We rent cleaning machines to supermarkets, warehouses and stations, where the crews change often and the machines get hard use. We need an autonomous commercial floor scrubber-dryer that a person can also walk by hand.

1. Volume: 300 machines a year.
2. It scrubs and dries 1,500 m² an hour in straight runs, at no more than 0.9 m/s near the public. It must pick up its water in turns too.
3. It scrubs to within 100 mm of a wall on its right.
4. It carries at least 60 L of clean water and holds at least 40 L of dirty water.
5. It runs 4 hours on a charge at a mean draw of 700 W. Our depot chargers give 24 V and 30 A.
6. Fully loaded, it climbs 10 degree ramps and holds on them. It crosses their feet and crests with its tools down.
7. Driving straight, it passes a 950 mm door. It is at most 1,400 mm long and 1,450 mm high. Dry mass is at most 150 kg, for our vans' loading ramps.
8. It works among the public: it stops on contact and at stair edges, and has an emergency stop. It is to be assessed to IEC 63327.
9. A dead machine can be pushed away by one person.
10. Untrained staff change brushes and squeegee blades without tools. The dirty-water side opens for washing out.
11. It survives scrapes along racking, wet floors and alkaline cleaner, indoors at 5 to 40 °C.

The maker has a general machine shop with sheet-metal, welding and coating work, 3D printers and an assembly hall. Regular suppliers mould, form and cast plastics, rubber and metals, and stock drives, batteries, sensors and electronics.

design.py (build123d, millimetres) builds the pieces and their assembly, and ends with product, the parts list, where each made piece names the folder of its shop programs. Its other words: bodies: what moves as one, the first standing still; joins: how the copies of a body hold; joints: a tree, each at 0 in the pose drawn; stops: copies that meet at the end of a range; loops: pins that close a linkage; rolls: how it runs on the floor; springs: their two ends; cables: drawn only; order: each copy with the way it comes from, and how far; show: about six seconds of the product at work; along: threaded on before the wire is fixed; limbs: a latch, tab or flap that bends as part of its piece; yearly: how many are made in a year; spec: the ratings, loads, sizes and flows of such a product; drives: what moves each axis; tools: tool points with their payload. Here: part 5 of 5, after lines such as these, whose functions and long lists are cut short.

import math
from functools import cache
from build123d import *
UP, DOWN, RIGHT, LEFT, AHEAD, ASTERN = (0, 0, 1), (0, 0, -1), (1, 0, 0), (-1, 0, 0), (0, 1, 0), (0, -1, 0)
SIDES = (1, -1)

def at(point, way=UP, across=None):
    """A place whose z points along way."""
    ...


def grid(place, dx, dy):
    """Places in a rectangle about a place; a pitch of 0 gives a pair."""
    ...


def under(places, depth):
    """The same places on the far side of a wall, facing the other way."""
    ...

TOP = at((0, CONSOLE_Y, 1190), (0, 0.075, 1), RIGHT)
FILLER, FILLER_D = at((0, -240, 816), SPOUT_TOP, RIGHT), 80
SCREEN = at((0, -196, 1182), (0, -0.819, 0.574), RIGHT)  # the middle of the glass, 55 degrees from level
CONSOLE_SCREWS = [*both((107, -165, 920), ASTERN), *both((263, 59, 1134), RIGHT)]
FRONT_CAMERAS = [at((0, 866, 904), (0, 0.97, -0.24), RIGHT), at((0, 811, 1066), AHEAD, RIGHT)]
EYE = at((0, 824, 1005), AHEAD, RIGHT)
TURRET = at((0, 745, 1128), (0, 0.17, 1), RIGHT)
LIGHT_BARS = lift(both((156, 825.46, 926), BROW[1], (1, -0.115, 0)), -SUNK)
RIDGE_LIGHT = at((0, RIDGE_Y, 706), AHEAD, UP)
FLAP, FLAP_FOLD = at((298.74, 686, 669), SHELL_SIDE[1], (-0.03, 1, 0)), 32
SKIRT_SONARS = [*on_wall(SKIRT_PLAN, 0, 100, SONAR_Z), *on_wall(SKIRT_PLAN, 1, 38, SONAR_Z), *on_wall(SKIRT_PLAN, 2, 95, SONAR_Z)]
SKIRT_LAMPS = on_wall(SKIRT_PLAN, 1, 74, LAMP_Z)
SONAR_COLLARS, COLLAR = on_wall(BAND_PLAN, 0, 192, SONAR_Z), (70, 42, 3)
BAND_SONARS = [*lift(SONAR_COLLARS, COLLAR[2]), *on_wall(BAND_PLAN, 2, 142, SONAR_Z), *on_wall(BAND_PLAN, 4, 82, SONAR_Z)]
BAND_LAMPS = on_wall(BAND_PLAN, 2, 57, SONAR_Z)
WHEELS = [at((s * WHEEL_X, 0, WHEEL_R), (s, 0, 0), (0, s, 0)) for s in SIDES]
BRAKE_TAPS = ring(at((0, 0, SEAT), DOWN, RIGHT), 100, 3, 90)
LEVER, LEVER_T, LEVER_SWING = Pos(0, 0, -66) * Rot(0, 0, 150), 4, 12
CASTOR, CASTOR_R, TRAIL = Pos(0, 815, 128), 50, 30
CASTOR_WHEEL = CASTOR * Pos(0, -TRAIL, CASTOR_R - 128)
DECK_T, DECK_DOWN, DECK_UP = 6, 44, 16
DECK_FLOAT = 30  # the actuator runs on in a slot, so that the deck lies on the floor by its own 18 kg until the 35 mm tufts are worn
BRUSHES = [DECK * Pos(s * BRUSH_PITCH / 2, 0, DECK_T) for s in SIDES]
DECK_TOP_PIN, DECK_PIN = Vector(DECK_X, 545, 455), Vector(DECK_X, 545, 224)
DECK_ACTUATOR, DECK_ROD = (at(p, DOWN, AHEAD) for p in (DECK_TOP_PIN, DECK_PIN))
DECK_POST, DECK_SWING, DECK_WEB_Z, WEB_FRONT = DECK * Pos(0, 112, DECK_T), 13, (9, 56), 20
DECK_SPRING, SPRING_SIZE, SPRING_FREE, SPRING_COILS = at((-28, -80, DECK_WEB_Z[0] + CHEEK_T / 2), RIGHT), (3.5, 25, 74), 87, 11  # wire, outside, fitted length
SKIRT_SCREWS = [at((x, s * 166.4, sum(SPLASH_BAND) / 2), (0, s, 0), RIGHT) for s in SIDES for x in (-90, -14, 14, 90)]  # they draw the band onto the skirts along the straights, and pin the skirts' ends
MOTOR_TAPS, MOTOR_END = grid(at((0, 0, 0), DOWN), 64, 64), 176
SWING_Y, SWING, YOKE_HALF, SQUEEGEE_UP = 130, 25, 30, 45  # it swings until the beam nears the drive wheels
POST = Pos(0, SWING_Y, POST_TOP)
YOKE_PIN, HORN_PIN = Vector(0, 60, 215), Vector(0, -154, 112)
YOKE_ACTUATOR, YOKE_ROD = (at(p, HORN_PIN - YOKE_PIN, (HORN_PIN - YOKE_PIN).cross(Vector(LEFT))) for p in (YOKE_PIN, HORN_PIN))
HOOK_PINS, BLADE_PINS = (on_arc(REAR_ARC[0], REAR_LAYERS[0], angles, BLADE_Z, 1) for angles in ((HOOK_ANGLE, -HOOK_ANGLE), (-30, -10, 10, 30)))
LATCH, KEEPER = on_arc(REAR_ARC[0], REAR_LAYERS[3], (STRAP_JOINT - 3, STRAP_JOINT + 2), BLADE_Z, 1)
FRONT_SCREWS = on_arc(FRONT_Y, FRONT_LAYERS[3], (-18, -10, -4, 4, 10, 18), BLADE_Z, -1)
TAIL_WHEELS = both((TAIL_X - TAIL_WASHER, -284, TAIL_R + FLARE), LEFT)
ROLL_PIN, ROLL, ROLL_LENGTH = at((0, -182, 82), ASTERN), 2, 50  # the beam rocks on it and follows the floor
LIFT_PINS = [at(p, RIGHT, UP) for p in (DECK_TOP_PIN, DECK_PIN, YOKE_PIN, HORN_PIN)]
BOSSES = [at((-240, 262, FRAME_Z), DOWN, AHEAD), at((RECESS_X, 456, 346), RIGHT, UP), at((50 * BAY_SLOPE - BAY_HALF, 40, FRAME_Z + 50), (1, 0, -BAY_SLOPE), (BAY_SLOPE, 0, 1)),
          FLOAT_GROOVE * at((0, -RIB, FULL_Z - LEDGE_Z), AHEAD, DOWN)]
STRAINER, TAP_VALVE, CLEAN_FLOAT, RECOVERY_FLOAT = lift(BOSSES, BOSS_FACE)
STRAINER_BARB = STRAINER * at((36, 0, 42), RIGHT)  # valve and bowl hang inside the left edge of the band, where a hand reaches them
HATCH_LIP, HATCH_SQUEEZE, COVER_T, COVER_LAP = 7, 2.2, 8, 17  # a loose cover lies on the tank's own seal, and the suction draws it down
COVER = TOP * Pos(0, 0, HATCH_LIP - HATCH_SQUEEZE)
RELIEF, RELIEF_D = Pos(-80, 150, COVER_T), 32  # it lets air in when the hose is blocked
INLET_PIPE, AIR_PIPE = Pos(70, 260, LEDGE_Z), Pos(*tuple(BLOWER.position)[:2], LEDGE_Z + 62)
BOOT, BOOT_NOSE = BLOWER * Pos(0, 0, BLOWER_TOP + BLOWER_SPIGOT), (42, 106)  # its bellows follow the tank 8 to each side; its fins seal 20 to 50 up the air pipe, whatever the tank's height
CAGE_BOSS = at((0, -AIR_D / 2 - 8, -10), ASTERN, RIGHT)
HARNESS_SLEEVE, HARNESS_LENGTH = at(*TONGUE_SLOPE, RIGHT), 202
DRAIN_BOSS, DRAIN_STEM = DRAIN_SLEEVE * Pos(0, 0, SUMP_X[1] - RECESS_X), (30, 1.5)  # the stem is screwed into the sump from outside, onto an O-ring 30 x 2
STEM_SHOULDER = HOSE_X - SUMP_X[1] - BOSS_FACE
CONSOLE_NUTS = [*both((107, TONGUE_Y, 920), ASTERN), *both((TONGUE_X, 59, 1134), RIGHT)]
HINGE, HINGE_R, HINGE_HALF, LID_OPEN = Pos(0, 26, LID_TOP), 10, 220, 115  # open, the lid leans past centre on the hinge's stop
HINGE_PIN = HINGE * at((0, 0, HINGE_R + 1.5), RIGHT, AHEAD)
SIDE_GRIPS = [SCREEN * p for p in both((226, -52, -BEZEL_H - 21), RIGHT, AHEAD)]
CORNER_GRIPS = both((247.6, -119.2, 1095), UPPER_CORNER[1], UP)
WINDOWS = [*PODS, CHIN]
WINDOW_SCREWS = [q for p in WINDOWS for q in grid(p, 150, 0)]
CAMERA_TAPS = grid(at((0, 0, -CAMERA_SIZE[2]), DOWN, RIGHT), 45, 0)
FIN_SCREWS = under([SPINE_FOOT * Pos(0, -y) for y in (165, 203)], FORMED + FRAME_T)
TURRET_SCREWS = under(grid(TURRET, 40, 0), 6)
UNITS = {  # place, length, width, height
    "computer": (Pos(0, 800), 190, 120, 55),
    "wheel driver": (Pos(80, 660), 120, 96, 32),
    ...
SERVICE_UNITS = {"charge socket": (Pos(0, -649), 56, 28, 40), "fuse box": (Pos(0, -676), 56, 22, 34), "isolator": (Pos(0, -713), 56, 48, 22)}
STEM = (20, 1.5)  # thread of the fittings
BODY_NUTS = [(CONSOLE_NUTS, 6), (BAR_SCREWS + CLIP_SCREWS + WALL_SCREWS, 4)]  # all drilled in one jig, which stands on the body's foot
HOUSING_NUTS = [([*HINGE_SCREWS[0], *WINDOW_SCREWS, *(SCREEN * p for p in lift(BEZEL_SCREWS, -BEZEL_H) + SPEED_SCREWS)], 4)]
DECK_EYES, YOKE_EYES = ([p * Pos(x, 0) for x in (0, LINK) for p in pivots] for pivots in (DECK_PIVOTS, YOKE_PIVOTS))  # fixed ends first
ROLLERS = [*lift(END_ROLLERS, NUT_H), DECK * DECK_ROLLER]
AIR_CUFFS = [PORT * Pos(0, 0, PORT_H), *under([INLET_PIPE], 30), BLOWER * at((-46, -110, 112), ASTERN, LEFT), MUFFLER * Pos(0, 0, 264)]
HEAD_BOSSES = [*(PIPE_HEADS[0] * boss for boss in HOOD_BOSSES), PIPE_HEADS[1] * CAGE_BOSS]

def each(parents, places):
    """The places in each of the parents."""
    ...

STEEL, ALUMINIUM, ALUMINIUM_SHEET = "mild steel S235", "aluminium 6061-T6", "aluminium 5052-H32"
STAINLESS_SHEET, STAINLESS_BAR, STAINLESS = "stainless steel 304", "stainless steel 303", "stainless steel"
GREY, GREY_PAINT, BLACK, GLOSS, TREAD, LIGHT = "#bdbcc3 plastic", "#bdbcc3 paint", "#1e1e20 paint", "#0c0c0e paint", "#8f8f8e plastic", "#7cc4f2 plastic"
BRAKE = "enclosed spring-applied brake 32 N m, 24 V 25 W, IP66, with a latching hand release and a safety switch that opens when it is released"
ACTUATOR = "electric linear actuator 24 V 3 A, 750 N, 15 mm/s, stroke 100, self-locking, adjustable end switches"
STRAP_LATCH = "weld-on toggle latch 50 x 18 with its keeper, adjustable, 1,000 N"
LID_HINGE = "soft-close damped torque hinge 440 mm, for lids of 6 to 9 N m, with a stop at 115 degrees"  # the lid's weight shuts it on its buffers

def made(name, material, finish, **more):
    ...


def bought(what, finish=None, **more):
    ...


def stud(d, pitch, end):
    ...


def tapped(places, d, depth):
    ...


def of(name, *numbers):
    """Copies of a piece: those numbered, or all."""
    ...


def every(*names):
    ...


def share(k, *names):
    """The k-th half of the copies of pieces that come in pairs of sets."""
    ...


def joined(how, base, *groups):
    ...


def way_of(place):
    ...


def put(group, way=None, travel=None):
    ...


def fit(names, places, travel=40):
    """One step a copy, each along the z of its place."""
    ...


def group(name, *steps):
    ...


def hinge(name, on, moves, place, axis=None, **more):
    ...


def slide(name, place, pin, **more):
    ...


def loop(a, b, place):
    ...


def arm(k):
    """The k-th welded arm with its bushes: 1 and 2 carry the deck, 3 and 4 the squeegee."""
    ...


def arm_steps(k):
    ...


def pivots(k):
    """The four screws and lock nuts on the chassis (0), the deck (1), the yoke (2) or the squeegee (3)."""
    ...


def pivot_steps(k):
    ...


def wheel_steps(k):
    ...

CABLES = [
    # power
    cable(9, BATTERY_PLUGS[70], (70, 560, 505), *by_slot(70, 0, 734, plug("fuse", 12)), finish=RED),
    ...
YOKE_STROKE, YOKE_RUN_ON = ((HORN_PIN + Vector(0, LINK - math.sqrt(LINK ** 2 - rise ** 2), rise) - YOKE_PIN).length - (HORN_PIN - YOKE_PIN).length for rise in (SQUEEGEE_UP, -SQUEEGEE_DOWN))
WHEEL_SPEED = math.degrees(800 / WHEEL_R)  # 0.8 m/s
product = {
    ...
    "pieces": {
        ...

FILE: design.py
        "Sonar": bought("ultrasonic sensor 12 V, twin transducer, IP67", "#343436 plastic", grams=18, material="ABS"),
        "Lamp": bought("LED marker lamp 24 V 1 W, IP67", "white plastic", grams=14, material="PC"),
        "Cliff sensor": bought("infrared cliff sensor 12 V, M10 stem", "black plastic", grams=45, material="ABS", threads=[stud(10, 1.5, -10)]),
        "Planar lidar": bought("2D lidar 12 V 3 W, Ethernet", GLOSS, grams=190, material="PC", threads=tapped(grid(Rot(180, 0, 0), 36, 0), 4, 8)),
        "Lidar screw": bought("ISO7380 M4x10", STAINLESS),
        **made("Axle", "steel C45", "nickel"),
        "Axle gland": bought("cable gland M16 x 1.5 for a 7 mm cable, IP68, with its sealing ring", "nickel", grams=18, material="brass", threads=[stud(16, 1.5, -6)]),
        "Axle screw": bought("ISO4762 M8x20", STAINLESS),
        "Axle key": bought("parallel key DIN 6885 A 8 x 7 x 20", "steel", grams=8, material="steel"),
        "Stator": bought("frameless outer-rotor motor 160 x 28, 24 V 250 W, 18 N m, Hall sensors", "copper", grams=2300, material="electrical steel"),
        "Rotor": bought("frameless outer-rotor motor 160 x 28, 24 V 250 W, 18 N m, Hall sensors", "steel", grams=760, material="steel"),
        "Axle circlip": bought("external circlip DIN 471 25 x 1.2", "blackened steel", grams=2, material="spring steel", flexible=True),
        "Encoder head": bought("magnetic ring encoder 5 V, 4096 counts", "green plastic", grams=6, material="FR4"),
        "Encoder ring": bought("magnetic ring encoder 5 V, 4096 counts", "black plastic", grams=22, material="ferrite"),
        "Inboard inner ring": bought("BEARING 6005"),
        "Inboard outer ring": bought("BEARING 6005"),
        "Cover circlip": bought("internal circlip DIN 472 47 x 1.75", "blackened steel", grams=6, material="spring steel", flexible=True),
        "Outboard inner ring": bought("BEARING 6004"),
        "Outboard outer ring": bought("BEARING 6004"),
        "Shaft seal": bought("shaft seal 30 x 40 x 7", "black rubber", grams=7, material="rubber NBR"),
        **made("Rim", ALUMINIUM, "aluminium"),
        **made("Tyre", "rubber NR", "#8f8f8e rubber"),
        **made("Inner cover", ALUMINIUM, "aluminium"),
        **made("Outer cover", ALUMINIUM, "aluminium"),
        "Cover ring": bought("ORING 157x1.5", "black rubber", material="rubber NBR"),
        "Cover screw": bought("ISO10642 M3x10", "blackened steel"),
        "Brake pin": bought("ISO2338 6x20"),
        "Brake body": bought(BRAKE, "black paint", grams=2200, material="steel", threads=tapped(BRAKE_TAPS, 6, 14)),
        "Brake disc": bought(BRAKE, "dark grey paint", grams=240, material="steel"),
        "Brake lever": bought(BRAKE, "black paint", grams=150, material="steel"),
        "Release switch": bought(BRAKE, "black plastic", grams=20, material="PA6"),
        "Brake seal": bought("shaft seal 85 x 100 x 6", "black rubber", grams=22, material="rubber NBR"),
        "Brake screw": bought("ISO4762 M6x20", STAINLESS),
        **made("Link", STEEL, BLACK),
        **made("Deck tie", STEEL, BLACK),
        **made("Squeegee tie", STEEL, BLACK),
        "Link bush": bought("flanged polymer bush 10 x 12 x 7.5", "#d8cf9a plastic", grams=1, material="acetal"),
        "Link screw": bought("shoulder screw ISO 7379 10 x 10, M8", STAINLESS, grams=19, material="stainless steel", threads=[stud(8, 1.25, -13)]),
        "Link nut": bought("ISO4035 M8", STAINLESS),
        "Actuator housing": bought(ACTUATOR, "black paint", grams=720, material="aluminium"),
        "Actuator rod": bought(ACTUATOR, "chrome", grams=250, material="stainless steel"),
        **made("Lift pin", STAINLESS_BAR, STAINLESS),
        **made("Deck pin", STAINLESS_BAR, STAINLESS),
        "Pin clip": bought("DIN6799 5"),
        **made("Deck plate", STEEL, BLACK),
        **made("Deck cheek", STEEL, BLACK),
        **made("Deck lug", STEEL, BLACK),
        **made("Deck web", STEEL, BLACK),
        **made("Deck tail", STEEL, BLACK),
        "Deck bush": bought("flanged polymer bush 20 x 23 x 9.5", "#d8cf9a plastic", grams=3, material="acetal"),
        **made("Deck post", STAINLESS_BAR, STAINLESS),
        "Deck screw": bought("ISO4762 M10x20", STAINLESS),
        "Deck washer": bought("large washer 8.4 x 30 x 2.5", STAINLESS, grams=13, material="stainless steel"),
        "Swing screw": bought("ISO7380 M8x16", STAINLESS),
        **made("Deck stop", STEEL, BLACK),
        "Deck buffer": bought("polyurethane buffer sleeve 32 x 13.5 x 16, 90 Shore A", "black rubber", grams=13, material="polyurethane rubber"),
        **made("Spring seat", STEEL, BLACK),
        **made("Deck spring", "spring steel", "zinc steel"),
        **made("Deck shroud", "ABS", "#1c1c1e plastic"),
        "Shroud screw": bought("ISO7380 M5x8", STAINLESS),
        **made("Splash skirt", "rubber NR", "#2a2a2c rubber"),
        "Skirt band": bought("slotted band clamp 12 x 0.8, 1,670 round, with two over-centre latches", "black paint", grams=170, material="stainless steel"),
        "Skirt nut": bought("blind rivet nut M4, countersunk, closed end, sheet 1.5-3.5", STAINLESS, grams=2.5, material="stainless steel", threads=tapped([Pos(0, 0, -5)], 4, 8)),
        "Skirt washer": bought("ISO7089 M4", "blackened steel"),
        "Skirt screw": bought("ISO7380 M4x16", "blackened steel"),
        "Brush motor": bought("worm gear motor 24 V 200 W, 16:1, 180 rpm, 8 N m, sealed", "black paint", grams=3100, material="aluminium", threads=tapped(MOTOR_TAPS, 6, 14)),
        "Brush shaft": bought("worm gear motor 24 V 200 W, 16:1, 180 rpm, 8 N m, sealed", "steel", grams=380, material="steel", threads=tapped([at((0, 0, -67.5), DOWN)], 6, 16)),
        "Motor screw": bought("ISO4762 M6x16", STAINLESS),
        "Brush key": bought("parallel key DIN 6885 A 6 x 6 x 32", "steel", grams=9, material="steel"),
        **made("Brush hub", ALUMINIUM, "aluminium"),
        "Hub washer": bought("large washer 6.6 x 24 x 2", STAINLESS, grams=7, material="stainless steel"),
        "Hub screw": bought("ISO4762 M6x16", STAINLESS),
        "Drive pin": bought("ISO2338 8x20"),
        "Hub magnet": bought("MAGNET 15x5"),
        "Brush": bought("disc brush 300 mm, nylon tufts in a PP block with a steel keeper", "#303032 plastic", grams=780, material="PP"),
        "Brush keeper": bought("disc brush 300 mm, nylon tufts in a PP block with a steel keeper", "zinc steel", grams=90, material="steel"),
        "Nozzle": bought("hose barb nozzle 6 mm, M10", "brass", grams=16, material="brass", threads=[stud(10, 1.5, -14)]),
        **made("Guide roller", "acetal (POM)", TREAD),
        "Roller screw": bought("shoulder screw ISO 7379 10 x 20, M8", STAINLESS, grams=25, material="stainless steel", threads=[stud(8, 1.25, -13)]),
        "Roller knob": bought("star knob 35 with shoulder stud 10 x 20, M8", "black plastic", grams=34, material="stainless steel", threads=[stud(8, 1.25, -11)]),
        "Roller nut": bought("ISO4035 M8", STAINLESS),
        "Fitting nut": bought("ISO4035 M10", STAINLESS),
        **made("Swing post", STAINLESS_BAR, STAINLESS),
        "Post screw": bought("ISO4762 M10x30", STAINLESS),
        "Post washer": bought("large washer 8.4 x 30 x 2.5", STAINLESS, grams=13, material="stainless steel"),
        "Yoke screw": bought("ISO7380 M8x16", STAINLESS),
        "Yoke bush": bought("flanged polymer bush 20 x 23 x 9.5", "#d8cf9a plastic", grams=3, material="acetal"),
        **made("Yoke cheek", STEEL, BLACK),
        **made("Lower web", STEEL, BLACK),
        **made("Upper web", STEEL, BLACK),
        **made("Yoke lug", STEEL, BLACK),
        **made("Mount plate", STEEL, BLACK),
        **made("Mount cheek", STEEL, BLACK),
        **made("Front lug", STEEL, BLACK),
        **made("Rear lug", STEEL, BLACK),
        **made("Carrier web", STEEL, BLACK),
        "Carrier bush": bought("flanged polymer bush 10 x 12 x 7.5", "#d8cf9a plastic", grams=1, material="acetal"),
        "Roll screw": bought("shoulder screw ISO 7379 10 x 50, M8", STAINLESS, grams=44, material="stainless steel", threads=[stud(8, 1.25, -13)]),
        "Mount washer": bought("large washer 8.4 x 24 x 2", STAINLESS, grams=6, material="stainless steel"),
        **made("Lift horn", STEEL, BLACK),
        **made("Beam plate", STAINLESS_SHEET, STAINLESS),
        **made("Rear wall", STAINLESS_SHEET, STAINLESS),
        **made("Front wall", STAINLESS_SHEET, STAINLESS),
        **made("Rear strap", STAINLESS_SHEET, STAINLESS),
        **made("Latch strap", STAINLESS_SHEET, STAINLESS),
        "Toggle latch": bought(STRAP_LATCH, STAINLESS, grams=28, material="stainless steel"),
        "Latch keeper": bought(STRAP_LATCH, STAINLESS, grams=5, material="stainless steel"),
        "Hook pin": bought("ISO2338 5x12", STAINLESS),
        "Blade pin": bought("ISO2338 5x8", STAINLESS),
        **made("Front strap", STAINLESS_SHEET, STAINLESS),
        **made("Hose port", STAINLESS_SHEET, STAINLESS),
        **made("Tail arm", STAINLESS_SHEET, STAINLESS),
        **made("Rear blade", "rubber NR", "#a9a9a8 rubber"),
        **made("Front blade", "rubber NR", "#a9a9a8 rubber"),
        "Blade screw": bought("knurled thumb screw M4 x 12, with collar, head 16 x 9.5", STAINLESS, grams=9, material="stainless steel", threads=[stud(4, 0.7, -12)]),
        **made("Tail wheel", "acetal (POM)", TREAD),
        "Tail screw": bought("shoulder screw ISO 7379 10 x 20, M8", STAINLESS, grams=25, material="stainless steel", threads=[stud(8, 1.25, -13)]),
        "Tail washer": bought("ISO7089 M8", STAINLESS),
        "Tail nut": bought("ISO4035 M8", STAINLESS),
        "Beam nut": bought("ISO4032 M8", STAINLESS),
        "Wing knob": bought("cross knob 60, M8 x 20 stud", "#2f8fe0 plastic", grams=34, material="PA6", threads=[stud(8, 1.25, -20)]),
        "Battery": bought("LiFePO4 battery 24 V 120 Ah, IP65 with its plugs, with management board, protection, thermistor, key input and a switched charge port", "dark grey paint", grams=26000, material="steel"),
        "Battery screw": bought("ISO4762 M5x8", STAINLESS),
        **made("Blower bridge", ALUMINIUM_SHEET, "aluminium"),
        "Bridge screw": bought("ISO4762 M5x8", STAINLESS),
        "Buffer nut": bought("CLINCH M6"),
        "Buffer": bought("rubber buffer 20 x 20, M6 stud and M6 bush", "black rubber", grams=16, material="rubber NR", threads=[stud(6, 1, -8), *tapped([Pos(0, 0, 20)], 6, 8)]),
        "Blower": bought("brushless bypass blower 24 V 400 W, 16 kPa, IP54, 40 mm inlet spigot", "zinc steel", grams=2300, material="steel"),
        "Blower screw": bought("ISO7380 M6x10", STAINLESS),
        "Air cuff": bought("hose cuff 40 mm with a thumb-screw clip", "black rubber", grams=35, material="rubber EPDM"),
        "Blower boot": bought("flexible finned pipe connector, 40 mm cuff with clip, for a 44 mm bore", "black rubber", grams=70, material="rubber EPDM"),
        "Muffler": bought("foam-lined exhaust muffler, 40 mm", "black plastic", grams=240, material="PP"),
        "Pump": bought("diaphragm pump 24 V 20 W, 1.5 L/min, IP65", "black plastic", grams=620, material="PP"),
        "Solenoid valve": bought("water solenoid valve 24 V 6 W, normally shut, IP65", "white plastic", grams=130, material="PA6"),
        "Dock contacts": bought("sprung dock charging contacts, 2 poles, 40 A", "black plastic", grams=160, material="PA6"),
        "Unit screw": bought("ISO4762 M5x8", STAINLESS),
        "Foot screw": bought("ISO4762 M4x8", STAINLESS),
        **made("Clean tank", "HDPE", GREY),
        **made("Upper body", "HDPE", GREY),
        "Tank nut": bought("blind heat-set insert M8, 18 x 24, knurled and grooved", "brass", grams=42, material="brass", threads=tapped([Location()], 8, 18)),
        "Tank washer": bought("heavy washer DIN 7349 8.4 x 21 x 4", STAINLESS, grams=9, material="stainless steel"),
        "Tank screw": bought("ISO4762 M8x25", STAINLESS),
        "Console nut": bought("blind rivet nut M6, countersunk, closed end, sealing, sheet 3.5-6", STAINLESS, grams=6, material="stainless steel", threads=tapped([Pos(0, 0, -5)], 6, 12)),
        "Body nut": bought("blind rivet nut M4, countersunk, closed end, sheet 3.5-6", STAINLESS, grams=2.5, material="stainless steel", threads=tapped([Pos(0, 0, -5)], 4, 8)),
        "Housing nut": bought("blind rivet nut M4, countersunk, closed end, sheet 3.5-6", STAINLESS, grams=2.5, material="stainless steel", threads=tapped([Pos(0, 0, -5)], 4, 8)),
        "Lid nut": bought("blind rivet nut M4, countersunk, closed end, sheet 3.5-6", STAINLESS, grams=2.5, material="stainless steel", threads=tapped([Pos(0, 0, -5)], 4, 8)),
        **made("Tank boss", "HDPE", "black plastic"),
        "Boss ring": bought("ORING 20x2", "black rubber", material="rubber EPDM"),
        "Gauge grommet": bought("sealing grommet for a 16 mm hole", "black rubber", grams=1, material="rubber EPDM"),
        **made("Harness sleeve", "HDPE", "black plastic"),
        **made("Drain sleeve", "HDPE", "black plastic"),
        "Drain packing": bought("sponge ring 25 x 52 x 20, closed cell", "black rubber", grams=5, material="EPDM foam"),
        "Level gauge": bought("level tube 20 mm with a push-in elbow and a vented top holder", "#8a8a8c plastic", grams=140, material="PVC"),
        **made("Fill cap", "rubber EPDM", "#22232e rubber"),
        "Strainer": bought("ball valve with a bowl strainer, M20 x 1.5 swivel stem, 10 mm barb", "black plastic", grams=120, material="PP", threads=[stud(*STEM, -17)]),
        "Tap valve": bought("angle drain valve, M20 x 1.5 swivel stem", "black plastic", grams=60, material="PP", threads=[stud(*STEM, -17)]),
        "Float switch": bought("side-entry float switch 24 V, M20 x 1.5, with an M8 socket", "white plastic", grams=18, material="PP", threads=[stud(*STEM, -17), {**stud(8, 1, 3), "from": [0, 0, 9]}]),
        "Float plug": bought("angled sensor plug M8, keyed, IP67", "black plastic", grams=8, material="TPU", threads=[{**stud(8, 1, 9.6), "male": False, "from": [0, 0, 3]}]),
        "Drain hose": bought("ribbed drain hose 32 mm with cuff, crimped on an elbow with a long M30 x 1.5 swivel stem", "#38383a rubber", grams=250, material="rubber EPDM",
                             threads=[{"male": True, "d": DRAIN_STEM[0], "pitch": DRAIN_STEM[1], "from": [-STEM_SHOULDER, 0, 0], "to": [-STEM_SHOULDER - 17, 0, 0]}]),
        "Drain cap": bought("drain hose plug with strap", "#2f8fe0 rubber", grams=25, material="rubber EPDM"),
        **made("Hose clip", "PETG", "#9a9aa0 plastic"),
        "Clip screw": bought("ISO7380 M4x16", STAINLESS),
        **made("Recovery tank", "HDPE", "#8e8e94 plastic"),
        **made("Standpipe", "HDPE", "black plastic"),
        **made("Air pipe", "HDPE", "black plastic"),
        **made("Drain boss", "HDPE", "black plastic"),
        "Drain ring": bought("ORING 30x2", "black rubber", material="rubber EPDM"),
        **made("Inlet hood", "PETG", "black plastic"),
        **made("Debris basket", "PETG", "#2f8fe0 plastic"),
        "Float cage": bought("float shut-off valve for a 50 mm pipe, with screen", "black plastic", grams=70, material="PP", threads=tapped([CAGE_BOSS], 4, 7.5)),
        "Float ball": bought("float shut-off valve for a 50 mm pipe, with screen", "white plastic", grams=6, material="PP", rattles=True),
        "Hood insert": bought("INSERT M4x6"),
        "Thumb screw": bought("knurled thumb screw M4 x 12, with collar, head 16 x 9.5", STAINLESS, grams=9, material="stainless steel", threads=[stud(4, 0.7, -12)]),
        "Hatch seal": bought("push-on edge seal with a sponge rubber lip, for a 6 mm edge", "black rubber", grams=110, material="rubber EPDM"),
        **made("Hatch cover", "acrylic", "clear"),
        **made("Cover peg", "acrylic", "clear"),
        **made("Cover grip", "acrylic", "clear"),
        "Relief valve": bought("vacuum relief valve, opens at 12 kPa, M32 x 1.5, with its sealing ring", "black plastic", grams=30, material="PP", threads=[stud(RELIEF_D, 1.5, -22)]),
        "Relief nut": bought("panel ring nut M32 x 1.5", "black plastic", grams=5, material="PA6", threads=[{"male": False, "d": RELIEF_D, "pitch": 1.5, "from": [0, 0, -COVER_T - 7], "to": [0, 0, -COVER_T]}]),
        "Well seal": bought("push-in sponge T-section 30 x 22, closed cell, vulcanised to a frame with moulded corners", "black rubber", grams=120, material="EPDM foam"),
        "Lid buffer": bought("push-in rubber bumper 16 x 4.4, for an 8 mm hole", "black rubber", grams=2, material="rubber EPDM"),
        **made("Tank bar", ALUMINIUM_SHEET, "aluminium"),
        "Bar screw": bought("ISO7380 M4x16", STAINLESS),
        **made("Splash wall", ALUMINIUM_SHEET, BLACK),
        "Wall screw": bought("ISO7380 M4x12", STAINLESS),
        "Wall seal": bought("self-adhesive sponge strip 15 x 15, closed cell, 2,100 long", "black rubber", grams=55, material="EPDM foam"),
        **made("Lid", "HDPE", GREY),
        "Hinge base": bought(LID_HINGE, GREY_PAINT, grams=340, material="aluminium"),
        "Hinge leaf": bought(LID_HINGE, GREY_PAINT, grams=380, material="aluminium"),
        "Hinge screw": bought("ISO7380 M4x12", STAINLESS),
        **made("Console housing", "HDPE", GREY),
        **made("Console sleeve", STAINLESS_BAR, STAINLESS),
        "Console pad": bought("sponge washer 13 x 32 x 4", "black rubber", grams=1, material="EPDM foam"),
        "Console screw": bought("ISO7380 M6x45", STAINLESS),
        **made("Screen bezel", "ABS", "#2b2e3a plastic"),
        **made("Bezel gasket", "foam", "black rubber"),
        "Bezel spacer": bought("spacer 4.3 x 9 x 2", STAINLESS, grams=0.8, material="stainless steel"),
        "Bezel screw": bought("ISO7380 M4x20", STAINLESS),
        "Touchscreen": bought("10.1 inch touchscreen, module 235 x 143, with its cover glass and display board, 12 V 9 W", "#141414 plastic", grams=850, material="glass"),
        "Stop button": bought("emergency stop button 22 mm, twist release, 2 NC, IP65 with its sealing washer", "#d8372e plastic", grams=50, material="PA6", threads=[stud(22, 1.5, -14)]),
        "Start button": bought("push button 22 mm, 2 NO, IP65 with its sealing washer", "chrome", grams=35, material="stainless steel", threads=[stud(22, 1.5, -14)]),
        "Key switch": bought("key switch 22 mm, 2 NO, IP65 with its sealing washer", "chrome", grams=60, material="zinc", threads=[stud(22, 1.5, -14)]),
        "Selector": bought("selector switch 22 mm, 2 positions, IP65 with its sealing washer", "black plastic", grams=35, material="PA6", threads=[stud(22, 1.5, -14)]),
        "Switch nut": bought("panel ring nut M22 x 1.5", "black plastic", grams=3, material="PA6", threads=[{"male": False, "d": 22, "pitch": 1.5, "from": [0, 0, -10], "to": [0, 0, -4]}]),
        "Speed wheel body": bought("sprung speed wheel, Hall output 5 V, IP65 with its sealing pad", "black plastic", grams=30, material="PA6"),
        "Speed wheel": bought("sprung speed wheel, Hall output 5 V, IP65 with its sealing pad", "chrome", grams=60, material="aluminium"),
        "Speed screw": bought("ISO7380 M4x16", STAINLESS),
        **made("Side grip", "rubber EPDM", "black rubber"),
        **made("Corner grip", "rubber EPDM", "#6c6c70 rubber"),
        **made("Camera plate", ALUMINIUM_SHEET, "#3c3c3e paint"),
        **made("Camera gasket", "foam", "black rubber"),
        "Window spacer": bought("spacer 4.3 x 9 x 1.5", STAINLESS, grams=0.6, material="stainless steel"),
        "Window screw": bought("ISO7380 M4x16", "blackened steel"),
        **made("Camera strap", ALUMINIUM_SHEET, "aluminium"),
        "Strap screw": bought("ISO7380 M3x30", "blackened steel"),
        "Depth camera": bought("depth camera USB 3, 5 V 2 W", "#242426 plastic", grams=70, material="aluminium", threads=tapped(CAMERA_TAPS, 3, 6)),
        "Beacon": bought("flashing beacon with sounder, 4G and Wi-Fi aerial, LED 24 V 2 W, sounder 24 V 1 W, IP65, M20 x 1.5 stem", "#ececec plastic", grams=90, material="PC", threads=[stud(*STEM, -13)]),
        "Beacon nut": bought("panel ring nut M20 x 1.5", "black plastic", grams=3, material="PA6", threads=[{"male": False, "d": 20, "pitch": 1.5, "from": [0, 0, -6], "to": [0, 0, 0]}]),
        **made("Rack", ALUMINIUM_SHEET, "aluminium"),
        "Slot grommet": bought("rubber grommet strip, 480 mm", "black rubber", grams=9, material="rubber EPDM"),
        "Rack screw": bought("ISO4762 M5x8", STAINLESS),
        "Computer": bought("passively cooled navigation computer with inertial unit and modem, 12 V 35 W", "dark grey paint", grams=1400, material="aluminium"),
        "Wheel driver": bought("two-channel servo driver 24 V, 2 x 15 A, 40 A peak, CAN, safe torque off, safe direction and safely limited speed", "black paint", grams=450, material="aluminium"),
        "Cleaning driver": bought("three-channel motor driver 24 V, 3 x 25 A, CAN, enable input", "aluminium", grams=520, material="aluminium"),
        "Safety relay": bought("two-channel safety relay 24 V, three safety outputs 6 A, inputs for stop button, contact edge, two brake release switches, muting and feedback", "yellow plastic", grams=240, material="PA6"),
        "Converter": bought("DC-DC converter 24 V to 12 V, 10 A", "aluminium", grams=280, material="aluminium"),
        "Contactor": bought("DC contactor 24 V 150 A with a mirror contact", "black plastic", grams=430, material="PA6"),
        "Precharge": bought("precharge module 24 V, normally open relay with a mirror contact, enable input, contactor output and 10 ohm 50 W resistor", "aluminium", grams=90, material="aluminium"),
        "Fuse": bought("fuse 100 A in a covered holder", "black plastic", grams=70, material="PA6"),
        "Isolator": bought("battery isolator switch 24 V 150 A", "red plastic", grams=180, material="PA6"),
        "Fuse box": bought("blade fuse box, separate ways, with fuses 5 A, 10 A and 15 A", "black plastic", grams=90, material="PA6"),
        "Rack unit screw": bought("ISO7380 M4x6", STAINLESS),
        "Rack nut": bought("CLINCH M4"),
        **made("Service panel", ALUMINIUM_SHEET, "aluminium"),
        "Panel screw": bought("ISO7380 M4x6", STAINLESS),
        "Panel nut": bought("CLINCH M4"),
        "Service screw": bought("ISO7380 M4x6", STAINLESS),
        "Service nut": bought("CLINCH M4"),
        "Stay screw": bought("ISO7380 M4x6", STAINLESS),
        "Stay nut": bought("CLINCH M4"),
        **made("Control board", "FR4", "green plastic"),
        "Standoff": bought("STANDOFF M3x10"),
        "Board screw": bought("ISO7380 M3x6", STAINLESS),
        **made("Front shell", "ABS", GREY),
        **made("Shell floor", "ABS", GREY),
        "Shell insert": bought("INSERT M6x8"),
        "Shell screw": bought("ISO4762 M6x70", STAINLESS),
        **made("Mask", "ABS", GLOSS),
        **made("Spine cap", "ABS", "black plastic"),
        **made("Lidar fin", "ASA", GLOSS),
        "Fin screw": bought("TAPPING 4.2x16", STAINLESS),
        **made("Frame foot", ALUMINIUM_SHEET, "aluminium"),
        **made("Frame web", ALUMINIUM_SHEET, "aluminium"),
        **made("Camera seat", ALUMINIUM_SHEET, "aluminium"),
        **made("Fin pad", ALUMINIUM_SHEET, "aluminium"),
        "Camera screw": bought("ISO4762 M3x8", STAINLESS),
        "Frame nut": bought("CLINCH M6"),
        "Frame washer": bought("large washer 6.4 x 40 x 2.5 with a bonded sealing lip", STAINLESS, grams=22, material="stainless steel"),
        "Frame screw": bought("ISO7380 M6x12", STAINLESS),
        "Turret lidar": bought("3D lidar 12 V 7 W, Ethernet", GLOSS, grams=265, material="aluminium", threads=tapped(grid(Rot(180, 0, 0), 40, 0), 3, 8)),
        "Turret screw": bought("ISO4762 M3x12", STAINLESS),
        "Colour camera": bought("colour camera USB, 5 V 1 W", "#8a8a8c plastic", grams=8, material="aluminium"),
        "Brow light": bought("LED light bar 24 V 1 W, diffused, 80 mm", LIGHT, grams=5, material="PC"),
        "Ridge light": bought("LED light bar 24 V 3 W, diffused, 262 mm", LIGHT, grams=14, material="PC"),
        "Charge socket": bought("charging socket 24 V 40 A", "black plastic", grams=70, material="PA6"),
        **made("Charge flap", "rubber EPDM", "#48484a rubber"),
    },
    "bodies": {
        "frame": ["Chassis plate-1"],
        **{f"wheel {k}": share(k, "Rim", "Tyre", "Rotor", "Inner cover", "Outer cover", "Cover screw", "Brake pin", "Brake disc", "Shaft seal", "Encoder ring", "Inboard outer ring", "Outboard outer ring",
                                 "Cover circlip", "Cover ring") for k in (1, 2)},
        **{f"release {k}": of("Brake lever", k) for k in (1, 2)},
        "castor fork": of("Castor fork"),
        "castor wheel": of("Castor wheel"),
        **{f"arm {k}": sum(arm(k), []) for k in (1, 2, 3, 4)},
        "deck carrier": every("Deck cheek", "Deck lug", "Deck web", "Deck tail", "Deck bush") + pivots(1),
        "deck": every("Deck plate", "Deck post", "Deck screw", "Deck washer", "Swing screw", "Deck stop", "Deck buffer", "Spring seat", "Deck spring", "Deck shroud", "Shroud screw", "Splash skirt", "Skirt band", "Skirt nut",
                      "Skirt washer", "Skirt screw", "Brush motor", "Motor screw", "Nozzle", "Roller knob", "Roller nut") + of("Fitting nut", 1, 2),
        **{f"brush {k}": share(k, "Brush shaft", "Brush key", "Brush hub", "Hub washer", "Hub screw", "Drive pin", "Hub magnet", "Brush", "Brush keeper") for k in (1, 2)},
        "deck lift housing": ["Actuator housing-1", "Lift pin-1", "Pin clip-1"],
        "deck lift rod": ["Actuator rod-1", "Deck pin-1", "Pin clip-2"],
        "yoke": every("Yoke cheek", "Lower web", "Upper web", "Yoke lug", "Yoke bush") + pivots(2),
        "squeegee lift housing": ["Actuator housing-2", "Lift pin-2", "Pin clip-3"],
        "squeegee lift rod": ["Actuator rod-2", "Lift pin-3", "Pin clip-4"],
        "carrier": every("Mount cheek", "Carrier web", "Carrier bush", "Lift horn", "Mount washer") + pivots(3),
        "squeegee": every("Mount plate", "Front lug", "Rear lug", "Roll screw", "Beam plate", "Rear wall", "Front wall", "Rear blade", "Front blade", "Rear strap", "Latch strap", "Toggle latch", "Latch keeper",
                          "Hook pin", "Blade pin", "Front strap", "Blade screw", "Hose port", "Tail arm", "Tail screw", "Tail washer", "Tail nut", "Beam nut", "Roller screw", "Wing knob") + of("Air cuff", 1),
        **{f"roller {k}": of("Guide roller", k) for k in (1, 2, 3)},
        **{f"tail wheel {k}": of("Tail wheel", k) for k in (1, 2)},
        "lid": ["Lid-1", "Hinge leaf-1", *share(2, "Hinge screw"), *of("Lid nut")],
    },
    "joins": [
        # MIG fillet welds on steel, TIG on stainless and aluminium, hot-gas and spin welds on polyethylene; the beam's nuts are welded while a screw holds them in line with its threads
        *joined("weld", "Chassis plate-1", every("Rail", "Wheel bracket", "Castor cheek", "Castor rib", "Deck hanger", "Actuator post", "Post pad")),
        ["Stop pin-1", "Post pad-1", "weld"],
        *[[f"Gusset-{k}", f"{name}-{k}", "weld"] for k in (1, 2) for name in ("Wheel bracket", "Rail")],
        *joined("weld", "Castor pad-1", every("Castor cheek", "Castor rib")),
        *[join for rib in of("Castor rib") for join in joined("weld", rib, every("Castor cheek", "Rail"))],
        *[[f"Bumper stay-{k}", f"Rail-{k}", "weld"] for k in (1, 2)],
        ["Band rim-1", "Rear band-1", "weld"],
        *joined("weld", "Nose plate-1", every("Front skirt", "Slot liner", "Nose post")),
        ["Bumper rail-1", "Front skirt-1", "weld"],
        *[join for k in (1, 2, 3, 4) for join in joined("weld", arm(k)[1][0], arm(k)[0])],
        *joined("weld", "Deck plate-1", every("Deck stop", "Spring seat")),
        *[join for web in every("Deck web", "Deck tail") for join in joined("weld", web, every("Deck cheek", "Deck lug"))],
        *[join for web in every("Lower web", "Upper web") for join in joined("weld", web, of("Yoke cheek"))],
        ["Yoke lug-1", "Upper web-1", "weld"],
        *[join for web in of("Carrier web") for join in joined("weld", web, every("Mount cheek", "Lift horn"))],
        *joined("weld", "Mount plate-1", every("Front lug", "Rear lug")),
        ["Toggle latch-1", "Latch strap-1", "weld"], ["Latch keeper-1", "Rear strap-1", "weld"], ["Front wall-1", "Rear wall-1", "weld"],
        *joined("weld", "Beam plate-1", every("Rear wall", "Front wall", "Hose port", "Tail arm", "Beam nut")),
        *[join for web in of("Frame web") for join in joined("weld", web, every("Frame foot", "Camera seat", "Fin pad"))],
        *joined("weld", "Upper body-1", every("Clean tank", "Harness sleeve", "Drain sleeve")),
        *joined("weld", "Recovery tank-1", every("Standpipe", "Air pipe", "Drain boss"), of("Tank boss", 4)), *joined("weld", "Clean tank-1", of("Tank boss", 1, 2, 3)),
        # hub motors and brush hubs
        *[[f"{a}-{k}", f"{b}-{k}", how] for k in (1, 2) for a, b, how in (
            ("Tyre", "Rim", "overmould"), ("Rotor", "Rim", "glue"), ("Encoder ring", "Inner cover", "glue"), ("Encoder head", "Stator", "glue"), ("Shaft seal", "Inner cover", "press"),
            ("Inboard outer ring", "Inner cover", "press"), ("Outboard outer ring", "Outer cover", "press"), ("Brake seal", "Brake body", "press"))],
        *[join for k in (1, 2) for join in joined("magnet", f"Brush keeper-{k}", share(k, "Hub magnet"))],
        *[[clip, pin, "snap"] for clip, pin in zip(of("Pin clip"), ("Lift pin-1", "Deck pin-1", "Lift pin-2", "Lift pin-3"))],
        *[join for k in (1, 2) for join in joined("press", f"Inner cover-{k}", share(k, "Brake pin")) + joined("press", f"Brush hub-{k}", share(k, "Drive pin")) + joined("glue", f"Brush hub-{k}", share(k, "Hub magnet"))],
        *[[bush, arm(k)[0][i % 2], "press"] for k in (1, 2, 3, 4) for i, bush in enumerate(arm(k)[2])],
        ["Yoke bush-1", "Lower web-1", "press"], ["Yoke bush-2", "Upper web-1", "press"],
        ["Deck bush-1", "Deck tail-1", "press"], ["Deck bush-2", "Deck web-1", "press"], ["Deck buffer-1", "Deck stop-1", "press"],
        *[[f"Carrier bush-{k}", f"Carrier web-{k}", "press"] for k in (1, 2)],
        *joined("press", "Rear wall-1", every("Hook pin", "Blade pin")),
        # the shell's pieces are bonded; sonars, lamps, the colour camera and the screen sit on sealing foam tape, from which they can be peeled
        *joined("glue", "Front skirt-1", share(1, "Sonar", "Lamp")),
        *joined("glue", "Rear band-1", of("Sonar collar"), share(2, "Sonar", "Lamp")[2:]), *[[f"Sonar-{k + 6}", f"Sonar collar-{k}", "glue"] for k in (1, 2)],
        ["Contact edge-1", "Bumper rail-1", "glue"],
        *joined("glue", "Front shell-1", every("Shell floor", "Mask")),
        ["Charge flap-1", "Front shell-1", "glue"],  # only above its fold
        *joined("press", "Shell floor-1", of("Shell insert")),
        *joined("glue", "Mask-1", every("Brow light", "Ridge light", "Colour camera", "Spine cap")),
        ["Touchscreen-1", "Screen bezel-1", "glue"],
        ["Wall seal-1", "Front shell-1", "glue"], ["Bezel gasket-1", "Screen bezel-1", "glue"], *[[f"Camera gasket-{k}", f"Camera plate-{k}", "glue"] for k in (1, 2, 3)],  # all self-adhesive
        *joined("glue", "Hatch cover-1", every("Cover peg", "Cover grip")),  # acrylic cement
        # push-in fittings
        *joined("clamp", "Skirt band-1", of("Splash skirt")), *joined("clamp", "Deck shroud-1", of("Splash skirt")),
        *joined("snap", "Chassis plate-1", every("Large grommet", "Small grommet")), *joined("snap", "Rack-1", of("Slot grommet")),
        ["Gauge grommet-1", "Clean tank-1", "snap"], ["Gauge grommet-2", "Upper body-1", "snap"], *joined("snap", "Level gauge-1", of("Gauge grommet")),
        ["Fill cap-1", "Clean tank-1", "press"],
        ["Recovery tank-1", "Upper body-1", "rests"], ["Hatch seal-1", "Recovery tank-1", "snap"],
        ["Hatch cover-1", "Hatch seal-1", "rests"], ["Well seal-1", "Recovery tank-1", "rests"], ["Well seal-1", "Upper body-1", "rests"], *joined("snap", "Upper body-1", of("Lid buffer")),
        *joined("press", "Inlet hood-1", of("Hood insert")),
        ["Drain packing-1", "Drain sleeve-1", "press"], ["Drain cap-1", "Drain hose-1", "press"],
        *joined("snap", "Console housing-1", every("Side grip", "Corner grip")),
        *[[cuff, pipe, "clamp"] for cuff, pipe in zip(every("Air cuff", "Blower boot"), every("Hose port", "Standpipe", "Blower", "Muffler", "Blower"))],
        # self-clinching nuts and standoffs
        *joined("press", "Rack-1", every("Rack nut", "Panel nut", "Standoff")), *joined("press", "Tank bar-1", of("Stay nut")), *joined("press", "Blower bridge-1", of("Buffer nut")),
        *joined("press", "Service panel-1", of("Service nut")), *joined("press", "Frame foot-1", of("Frame nut")),
        *joined("press", "Clean tank-1", of("Tank nut", 1, 2)), *joined("press", "Upper body-1", of("Tank nut", 3, 4)),  # set hot
        # rivet nuts fold to a collar behind the wall, which isn't drawn
        *joined("crimp", "Upper body-1", every("Console nut", "Body nut")),
        *joined("crimp", "Console housing-1", of("Housing nut")), *joined("crimp", "Lid-1", of("Lid nut")), *joined("crimp", "Deck shroud-1", of("Skirt nut")),
    ],

    "joints": [
        *[hinge(f"wheel {k}", "frame", f"wheel {k}", WHEELS[k - 1], LEFT) for k in (1, 2)],
        *[hinge(f"brake release {k}", "frame", f"release {k}", WHEELS[k - 1], range=[0, LEVER_SWING], holds_by=[f"Brake body-{k}", f"Brake lever-{k}"]) for k in (1, 2)],
        hinge("castor swivel", "frame", "castor fork", CASTOR),
        hinge("castor roll", "castor fork", "castor wheel", CASTOR_WHEEL, LEFT),
        hinge("deck lower arm", "frame", "arm 1", DECK_EYES[0]),
        hinge("deck upper arm", "frame", "arm 2", DECK_EYES[2]),
        hinge("deck level", "arm 1", "deck carrier", DECK_EYES[4]),
        hinge("deck swing", "deck carrier", "deck", DECK_POST, DOWN, range=[0, DECK_SWING]),
        hinge("deck actuator swing", "frame", "deck lift housing", LIFT_PINS[0]),
        slide("deck lift", DECK_ACTUATOR, DECK_PIN, range=[-DECK_UP, DECK_DOWN + DECK_FLOAT]),
        *[hinge(f"brush {k}", "deck", f"brush {k}", BRUSHES[k - 1]) for k in (1, 2)],
        hinge("squeegee swing", "frame", "yoke", POST, range=[-SWING, SWING], holds_by="load"),
        hinge("squeegee lower arm", "yoke", "arm 3", YOKE_EYES[0]),
        hinge("squeegee upper arm", "yoke", "arm 4", YOKE_EYES[2]),
        hinge("squeegee level", "arm 3", "carrier", YOKE_EYES[4]),
        hinge("squeegee roll", "carrier", "squeegee", ROLL_PIN, range=[-ROLL, ROLL], after={"squeegee lift": round(YOKE_STROKE, 1)}, holds_by="load"),
        hinge("squeegee actuator swing", "yoke", "squeegee lift housing", LIFT_PINS[2]),
        slide("squeegee lift", YOKE_ACTUATOR, HORN_PIN, range=[round(YOKE_STROKE, 1), round(YOKE_RUN_ON, 1)]),
        *[hinge(f"roller {k}", "deck" if k == 3 else "squeegee", f"roller {k}", ROLLERS[k - 1]) for k in (1, 2, 3)],
        *[hinge(f"tail wheel {k}", "squeegee", f"tail wheel {k}", TAIL_WHEELS[k - 1], LEFT) for k in (1, 2)],
        hinge("lid", "frame", "lid", HINGE_PIN, range=[0, LID_OPEN], holds_by=["Hinge base-1", "Hinge leaf-1"]),
    ],
    "limbs": [{"name": "charge flap", "of": "Charge flap-1", "box": [[-61, -55, -1], [61, FLAP_FOLD, 4]], "at": list((FLAP * Pos(0, FLAP_FOLD, 3)).position), "axis": list(-Plane(FLAP).x_dir), "range": [0, 90]}],
    "loops": [loop("arm 2", "deck carrier", DECK_EYES[6]), loop("deck lift rod", "deck carrier", LIFT_PINS[1]), loop("arm 4", "carrier", YOKE_EYES[6]), loop("squeegee lift rod", "carrier", LIFT_PINS[3])],
    "stops": [*[{"joint": "squeegee swing", "at": s * SWING, "between": ["Upper web-1", "Stop pin-1"]} for s in SIDES],
              *[{"joint": "deck swing", "at": end, "between": ["Deck buffer-1", "Deck tail-1"]} for end in (0, DECK_SWING)],
              *[{"joint": f"brake release {k}", "at": end, "between": [f"Brake lever-{k}", f"Brake body-{k}"]} for k in (1, 2) for end in (0, LEVER_SWING)],
              *[{"joint": "squeegee roll", "at": s * ROLL, "between": ["Mount plate-1", cheek]} for s, cheek in zip(SIDES, of("Mount cheek"))],
              {"joint": "lid", "at": LID_OPEN, "between": ["Hinge leaf-1", "Hinge base-1"]}, {"joint": "lid", "at": 0, "between": ["Lid-1", "Lid buffer-1"]}],
    "springs": [{"copy": "Deck spring-1", "from": ["deck carrier", list((DECK_POST * DECK_SPRING).position)], "to": ["deck", list((DECK_POST * DECK_SPRING * Pos(0, 0, SPRING_SIZE[2])).position)]}],
    "drives": [
        *[{"joint": f"wheel {k}", "by": [f"Stator-{k}", f"Rotor-{k}"], "rated": 18, "peak": 45, "speed": round(WHEEL_SPEED), "brake": True} for k in (1, 2)],
        *[{"joint": f"brush {k}", "by": [f"Brush motor-{k}", f"Brush shaft-{k}"], "rated": 8, "peak": 18, "speed": 1080} for k in (1, 2)],
        *[{"joint": name, "by": [f"Actuator housing-{k}", f"Actuator rod-{k}"], "rated": 750, "peak": 900, "speed": 15, "brake": True} for k, name in ((1, "deck lift"), (2, "squeegee lift"))],  # held by their self-locking screws, not by a brake
    ],
    "tools": [{"on": "Clean tank-1", "at": [0, 230, 710], "payload_kg": 117}],  # both tanks full
    "rolls": {"along": list(AHEAD), "wheels": [["wheel 1", "Tyre-1"], ["wheel 2", "Tyre-2"], ["castor roll", "Castor wheel-1"], ["tail wheel 1", "Tail wheel-1"], ["tail wheel 2", "Tail wheel-2"]]},  # the tail wheels land once the blades flare, which isn't drawn
    "cables": CABLES,
    # screws without a lock nut in the wheels and rollers, the brush hubs, both swing posts, the squeegee's carrier and under the chassis are set with medium threadlocker
    "order": [
        # chassis
        put("Chassis plate-1"), put(of("Rail"), DOWN, 60), *fit(of("Wheel bracket"), WHEELS, 150), put(every("Gusset", "Castor cheek", "Deck hanger", "Post pad"), DOWN, 260),
        put(of("Castor rib"), DOWN, 200), put(every("Castor pad", "Bumper stay", "Stop pin"), DOWN, 200), put("Actuator post-1", UP, 40), put(every("Large grommet", "Small grommet"), UP, 20),
        put(every("Castor plate", "Castor fork", "Castor wheel"), DOWN, 100), put(of("Castor screw"), DOWN, 130),
        group("band", put("Rear band-1"), put("Band rim-1", UP, 30), fit(of("Sonar collar"), SONAR_COLLARS, 10), fit(share(2, "Sonar", "Lamp"), BAND_SONARS + BAND_LAMPS, 25)),
        put("@band", DOWN, 260), put(every("Band screw", "Rear screw"), DOWN, 130), put(of("Rear nut"), UP, 20), put("Dock contacts-1", DOWN, 100), put(of("Foot screw", 1, 2), DOWN, 100),
        # wheel drives
        *[group(f"stator {k}", put(f"Stator-{k}"), put(f"Encoder head-{k}", WHEELS[2 - k], 20)) for k in (1, 2)], *wheel_steps(1), *wheel_steps(2),
        # squeegee carrier
        *[arm_steps(k) for k in (1, 2, 3, 4)],
        put("Swing post-1", DOWN, 200), put("Post screw-1", UP, 40),
        group("carrier", put("Mount cheek-1"), put(of("Carrier web"), LEFT, 50), put("Mount cheek-2", LEFT, 20), put("Lift horn-1", UP, 80), put("Carrier bush-1", AHEAD, 12), put("Carrier bush-2", ASTERN, 12)),
        group("mount", put("Mount plate-1"), put(every("Front lug", "Rear lug"), UP, 40), put("@carrier", UP, 40), put("Roll screw-1", ASTERN, 70)),
        group("yoke", put("Upper web-1"), put("Yoke lug-1", DOWN, 30), put("Yoke cheek-1", RIGHT, 60), put("Lower web-1", LEFT, 60), put("Yoke cheek-2", LEFT, 60),
              put("Yoke bush-1", DOWN, 20), put("Yoke bush-2", UP, 20),
              put("@arm 3", ASTERN, 90), put("@arm 4", ASTERN, 60), pivot_steps(2),
              put(["Actuator housing-2", "Actuator rod-2"], (0, -1, 1), 100), put("Lift pin-2", RIGHT, 45), put("Pin clip-3", DOWN, 14),
              put("@mount", YOKE_ACTUATOR, 120), put(of("Mount washer"), ASTERN, 40), pivot_steps(3), put("Lift pin-3", RIGHT, 30), put("Pin clip-4", DOWN, 14)),
        put("@yoke", DOWN, 260), put("Post washer-1", DOWN, 100), put("Yoke screw-1", DOWN, 100),
        # brush deck
        put(["Actuator housing-1", "Actuator rod-1"], DOWN, 300), put("Lift pin-1", RIGHT, 30), put("Pin clip-1", DOWN, 20),
        *[group(f"hub {k}", put(f"Brush hub-{k}"), put(share(k, "Drive pin", "Hub magnet"), DOWN, 25)) for k in (1, 2)],
        group("deck carrier", put("Deck cheek-1"), put(every("Deck web", "Deck tail"), LEFT, 40), put("Deck cheek-2", LEFT, 20), put(of("Deck lug"), AHEAD, 20), put("Deck bush-1", DOWN, 20), put("Deck bush-2", UP, 20),
              put("@arm 1", AHEAD, 80), put("@arm 2", AHEAD, 80), pivot_steps(1)),
        group("shroud", put("Deck shroud-1"), fit(of("Skirt nut"), SKIRT_SCREWS, 20)),
        group("deck", put("Deck plate-1"), put(every("Deck stop", "Spring seat", "Deck post"), UP, 40), put("Deck screw-1", DOWN, 40), put("Deck buffer-1", UP, 30),
              put("@deck carrier", UP, 70), put("Deck washer-1", UP, 40), put("Swing screw-1", UP, 50), put("Deck spring-1", UP, 30),
              put("@shroud", DOWN, 40), put(of("Shroud screw"), DOWN, 130), put("Splash skirt-1", RIGHT, 340), put("Splash skirt-2", LEFT, 340), put("Skirt band-1", DOWN, 70),
              fit(of("Skirt washer"), SKIRT_SCREWS, 10), fit(of("Skirt screw"), SKIRT_SCREWS, 20),
              put(of("Nozzle"), UP, 40), put(of("Fitting nut", 1, 2), DOWN, 130),
              put("Guide roller-3", UP, 40), put("Roller knob-1", UP, 50), put("Roller nut-1", DOWN, 130),
              *[[put([f"Brush motor-{k}", f"Brush shaft-{k}"], UP, 120), put(share(k, "Motor screw"), DOWN, 140), put(f"Brush key-{k}", RIGHT, 20), put(f"@hub {k}", DOWN, 120),
                 put(f"Hub washer-{k}", DOWN, 70), put(f"Hub screw-{k}", DOWN, 80)] for k in (1, 2)]),
        put("@deck", DOWN, 300), *[{"put": [screw], "path": [[28 * v for v in way_of(eye)], [0, 0, -250]]} for screw, eye in zip(pivots(0), DECK_EYES[:4])][::-1], *pivot_steps(0)[4:],
        put("Deck pin-1", RIGHT, 40), put("Pin clip-2", DOWN, 14),
        # bay
        put("Battery-1", UP, 150), put(of("Battery screw"), UP, 260), group("bridge", put("Blower bridge-1"), put(of("Buffer nut"), DOWN, 20)),
        put("@bridge", UP, 260), put(of("Bridge screw"), UP, 280), put(of("Buffer"), UP, 30),
        put("Blower-1", UP, 40), put(of("Blower screw"), UP, 200), put(every("Muffler", "Pump", "Solenoid valve"), UP, 300), put(of("Unit screw") + of("Foot screw", 3, 4, 5, 6), UP, 300),
        *fit(of("Air cuff", 3, 4), AIR_CUFFS[2:]), put("Blower boot-1", UP, 30),
        # tanks
        group("tank", put("Clean tank-1"), put("Upper body-1", UP, 600), put(of("Tank nut"), DOWN, 25), fit(every("Console nut", "Body nut"), CONSOLE_NUTS + BODY_NUTS[1][0], 25),
              put("Harness sleeve-1", HARNESS_SLEEVE, 220), put("Drain sleeve-1", RIGHT, 140), put("Drain packing-1", RIGHT, 40), put(of("Lid buffer"), TOP, 12), fit(of("Tank boss", 1, 2, 3), BOSSES, 30), fit(of("Boss ring", 1, 2, 3), BOSSES, 10),
              put(of("Gauge grommet"), ASTERN, 20), put("Level gauge-1", ASTERN, 120), put("Fill cap-1", FILLER, 40), put("Float switch-1", CLEAN_FLOAT, 70), put("Float plug-1", CLEAN_FLOAT, 12), put("Strainer-1", STRAINER, 30), put("Tap valve-1", RIGHT, 80),
              put("Hose clip-1", RIGHT, 70), put(of("Clip screw"), RIGHT, 70)),
        put("@tank", UP, 600), put(of("Tank washer"), DOWN, 130), put(of("Tank screw"), DOWN, 130),
        # console
        group("bezel", put("Screen bezel-1"), put("Touchscreen-1", SCREEN, 40), put(every("Stop button", "Start button", "Key switch", "Selector"), SCREEN, 55), put(of("Switch nut"), under([SCREEN], 0)[0], 50),
              put("Bezel gasket-1", under([SCREEN], 0)[0], 40), put(of("Bezel spacer"), under([SCREEN], 0)[0], 10)),
        *[group(f"window {k}", put(f"Camera plate-{k}"), put(f"Camera gasket-{k}", back, 10), put(of("Window spacer", 2 * k - 1, 2 * k), back, 10),
                put(f"Depth camera-{k}", back, 20), put(f"Camera strap-{k}", back, 20), put(of("Strap screw", 2 * k - 1, 2 * k), WINDOWS[k - 1], 35))
          for k, back in enumerate(under(WINDOWS, 0), 1)],
        group("console", put("Console housing-1"), fit(of("Housing nut"), HOUSING_NUTS[0][0], 20),
              put("Beacon-1", UP, 20), {"put": ["Beacon nut-1"], "path": [[0, 0, -14], [272, 0, 0], [0, -150, -80], [0, -123, 86]]},  # through the display's window
              put("@bezel", SCREEN, 60), put(of("Bezel screw"), SCREEN, 40), put(every("Speed wheel body", "Speed wheel"), SCREEN, 50), put(of("Speed screw"), SCREEN, 50),
              fit([f"@window {k}" for k in (1, 2, 3)], WINDOWS), fit(of("Window screw"), WINDOW_SCREWS, 25), fit(every("Side grip", "Corner grip"), SIDE_GRIPS + CORNER_GRIPS, 20)),
        *fit(of("Console pad"), CONSOLE_NUTS, 10), put("@console", ASTERN, 350), *fit(of("Console sleeve"), CONSOLE_SCREWS, 45), *fit(of("Console screw"), CONSOLE_SCREWS, 65),
        # nose
        group("skirt", put("Nose plate-1"), put(of("Nose post"), DOWN, 70), put("Slot liner-1", UP, 50), put("Front skirt-1", DOWN, 50), put("Bumper rail-1", DOWN, 30),
              put("Contact edge-1", AHEAD, 260), put(of("Cliff sensor"), DOWN, 30), put(of("Fitting nut", 3, 4), UP, 20), fit(share(1, "Sonar", "Lamp"), SKIRT_SONARS + SKIRT_LAMPS, 25)),
        put("@skirt", AHEAD, 350), put(of("Planar lidar"), UP, 100), put(of("Lidar screw"), DOWN, 60),
        group("panel", put("Service panel-1"), put(of("Service nut"), LEFT, 10), put(every(*(name.capitalize() for name in SERVICE_UNITS)), RIGHT, 20), put(of("Service screw"), RIGHT, 50)),
        group("rack", put("Rack-1"), put(every("Rack nut", "Standoff"), ASTERN, 20), put(of("Slot grommet"), AHEAD, 20), put(every(*(name.capitalize() for name in UNITS)), AHEAD, 40),
              put(of("Rack unit screw"), AHEAD, 90), put("Control board-1", AHEAD, 80), put(of("Board screw"), AHEAD, 80), put(of("Panel nut"), LEFT, 10), put("@panel", RIGHT, 40), put(of("Panel screw"), RIGHT, 30)),
        put("@rack", UP, 100), put(of("Rack screw"), UP, 600),
        put("Splash wall-1", UP, 450), put(of("Wall screw"), AHEAD, 30),
        group("bar", put("Tank bar-1"), put(of("Stay nut"), ASTERN, 10)), {"put": ["@bar"], "path": [[0, 0, 60], [0, 150, 0]]}, put(every("Bar screw", "Stay screw"), AHEAD, 30),
        group("fin", put("Lidar fin-1"), put("Turret lidar-1", tuple(Plane(TURRET).y_dir), 90), fit(of("Turret screw"), TURRET_SCREWS, 50)),
        group("sensor frame", put("Frame foot-1"), put(of("Frame web"), AHEAD, 30), put(of("Camera seat"), AHEAD, 30), put("Fin pad-1", UP, 30), put(of("Frame nut"), AHEAD, 10),
              fit(of("Depth camera", 4, 5), FRONT_CAMERAS, 30), fit(of("Camera screw"), each(FRONT_CAMERAS, CAMERA_TAPS), 15)),
        group("mask", put("Mask-1"), put("@sensor frame", ASTERN, 290), put("@fin", (0, 0.5, 1), 60), fit(of("Fin screw"), FIN_SCREWS, 25), put("Spine cap-1", ASTERN, 20),
              fit(every("Brow light", "Ridge light", "Colour camera"), [*LIGHT_BARS, RIDGE_LIGHT, EYE], 20)),
        group("floor", put("Shell floor-1"), put(of("Shell insert"), UP, 20)),
        group("shell", put("Front shell-1"), put("@floor", DOWN, 30), put("Charge flap-1", FLAP, 20), put("@mask", (0, 1, 0.2), 380), put("Wall seal-1", ASTERN, 20)),
        put("@shell", AHEAD, 350), put(of("Shell screw"), DOWN, 240), put(of("Frame washer"), ASTERN, 10), put(of("Frame screw"), ASTERN, 30),
        # recovery tank and lid
        group("hood", put("Inlet hood-1"), fit(of("Hood insert"), HEAD_BOSSES, 10), put("Debris basket-1", AHEAD, 30), put("Thumb screw-2", RIGHT, 15)),
        group("recovery", put("Recovery tank-1"), put(every("Standpipe", "Air pipe"), DOWN, 410), put("Drain boss-1", RIGHT, 30), put("Drain ring-1", RIGHT, 10), put("Air cuff-2", DOWN, 40),
              put("Tank boss-4", RECOVERY_FLOAT, 30), put("Boss ring-4", RECOVERY_FLOAT, 10), put("Float switch-2", RECOVERY_FLOAT, 70), put("Float plug-2", RECOVERY_FLOAT, 12), put("@hood", UP, 200),
              put(every("Float cage", "Float ball"), UP, 200), {"put": of("Thumb screw", 1, 3), "path": [[0, -14, 0], [-44, 0, 0], [0, 60, 0], [0, 0, 200]]}, put("Hatch seal-1", UP, 20)),
        # the float's lead has 300 of slack, and is plugged in while the tank stands 150 above its seat
        put("@recovery", UP, 620), put("Drain hose-1", RIGHT, 150), put("Drain cap-1", UP, 120), put("Well seal-1", UP, 30),
        group("cover", put("Hatch cover-1"), put(of("Cover peg"), under([COVER], 0)[0], 10), put(every("Cover grip", "Relief valve"), COVER, 30), put("Relief nut-1", under([COVER], 0)[0], 20)), put("@cover", COVER, 40),
        group("lid", put("Lid-1"), put(of("Lid nut"), UP, 20)), put("@lid", UP, 150), put(every("Hinge base", "Hinge leaf"), UP, 30), put(of("Hinge screw"), UP, 30),
        # tools
        *[put(share(k, "Brush", "Brush keeper"), DOWN, 70) for k in (1, 2)],
        group("straps", put("Rear strap-1"), put("Latch strap-1", LATCH, 30), put(every("Toggle latch", "Latch keeper"), LATCH, 30)),
        group("beam", put("Beam plate-1"), put(every("Rear wall", "Tail arm"), DOWN, 60), put("Front wall-1", DOWN, 60), put("Hose port-1", UP, 30), put(of("Beam nut", 1, 2), UP, 20), put(of("Beam nut", 3, 4), DOWN, 60),
              fit(of("Blade pin"), BLADE_PINS, 7), put(of("Tail washer"), ASTERN, 40), put(of("Tail wheel"), ASTERN, 70), fit(of("Tail screw"), TAIL_WHEELS, 40), fit(of("Tail nut"), TAIL_WHEELS[::-1], 20),
              {"put": ["Rear blade-1"], "path": [[0, -15, 0], [0, 0, -70]]},
              {"put": ["@straps"], "path": [[0, -3, 0], [0, 0, -70]]}, fit(of("Hook pin"), HOOK_PINS, 20),
              put("Front blade-1", DOWN, 70), put("Front strap-1", DOWN, 70), fit(of("Blade screw"), FRONT_SCREWS, 20),
              put(of("Guide roller", 1, 2), UP, 30), put(of("Roller screw"), UP, 50)),
        put("@beam", ASTERN, 300), put([*of("Wing knob"), "Air cuff-1"], UP, 30),
    ],
    "show": [
        {"move": {"squeegee lift": round(YOKE_STROKE, 1), "deck lift": -DECK_UP}, "seconds": 0.8},
        {"move": {"deck lift": DECK_DOWN, "squeegee lift": 0, "brush 1": 360, "brush 2": -360}, "seconds": 1.2},
        {"light": True, "move": {"roll": 500, "brush 1": 1800, "brush 2": -1800, "squeegee swing": 18}, "seconds": 1.5, "steady": True},
        {"move": {"roll": 1000, "brush 1": 3240, "brush 2": -3240, "squeegee swing": -18}, "seconds": 1.5, "steady": True},
        {"move": {"deck lift": 0, "squeegee swing": 0, "lid": LID_OPEN}, "seconds": 1.2},
        {"move": {"lid": 0}, "seconds": 0.8},
    ],
    "spec": {"grams": 150000, "size": [840, None, 1300], "volts": 24, "watts": 700, "run_hours": 4,
             "flows": [{"of": "water", "in": list((FILLER * Pos(0, 0, -30)).position), "out": list((STRAINER_BARB * Pos(0, 0, -4)).position), "bore": 8},
                       {"of": "air", "in": list((INLET_PIPE * Pos(0, 0, -26)).position), "out": list(BOOT.position), "bore": 30}]},
}
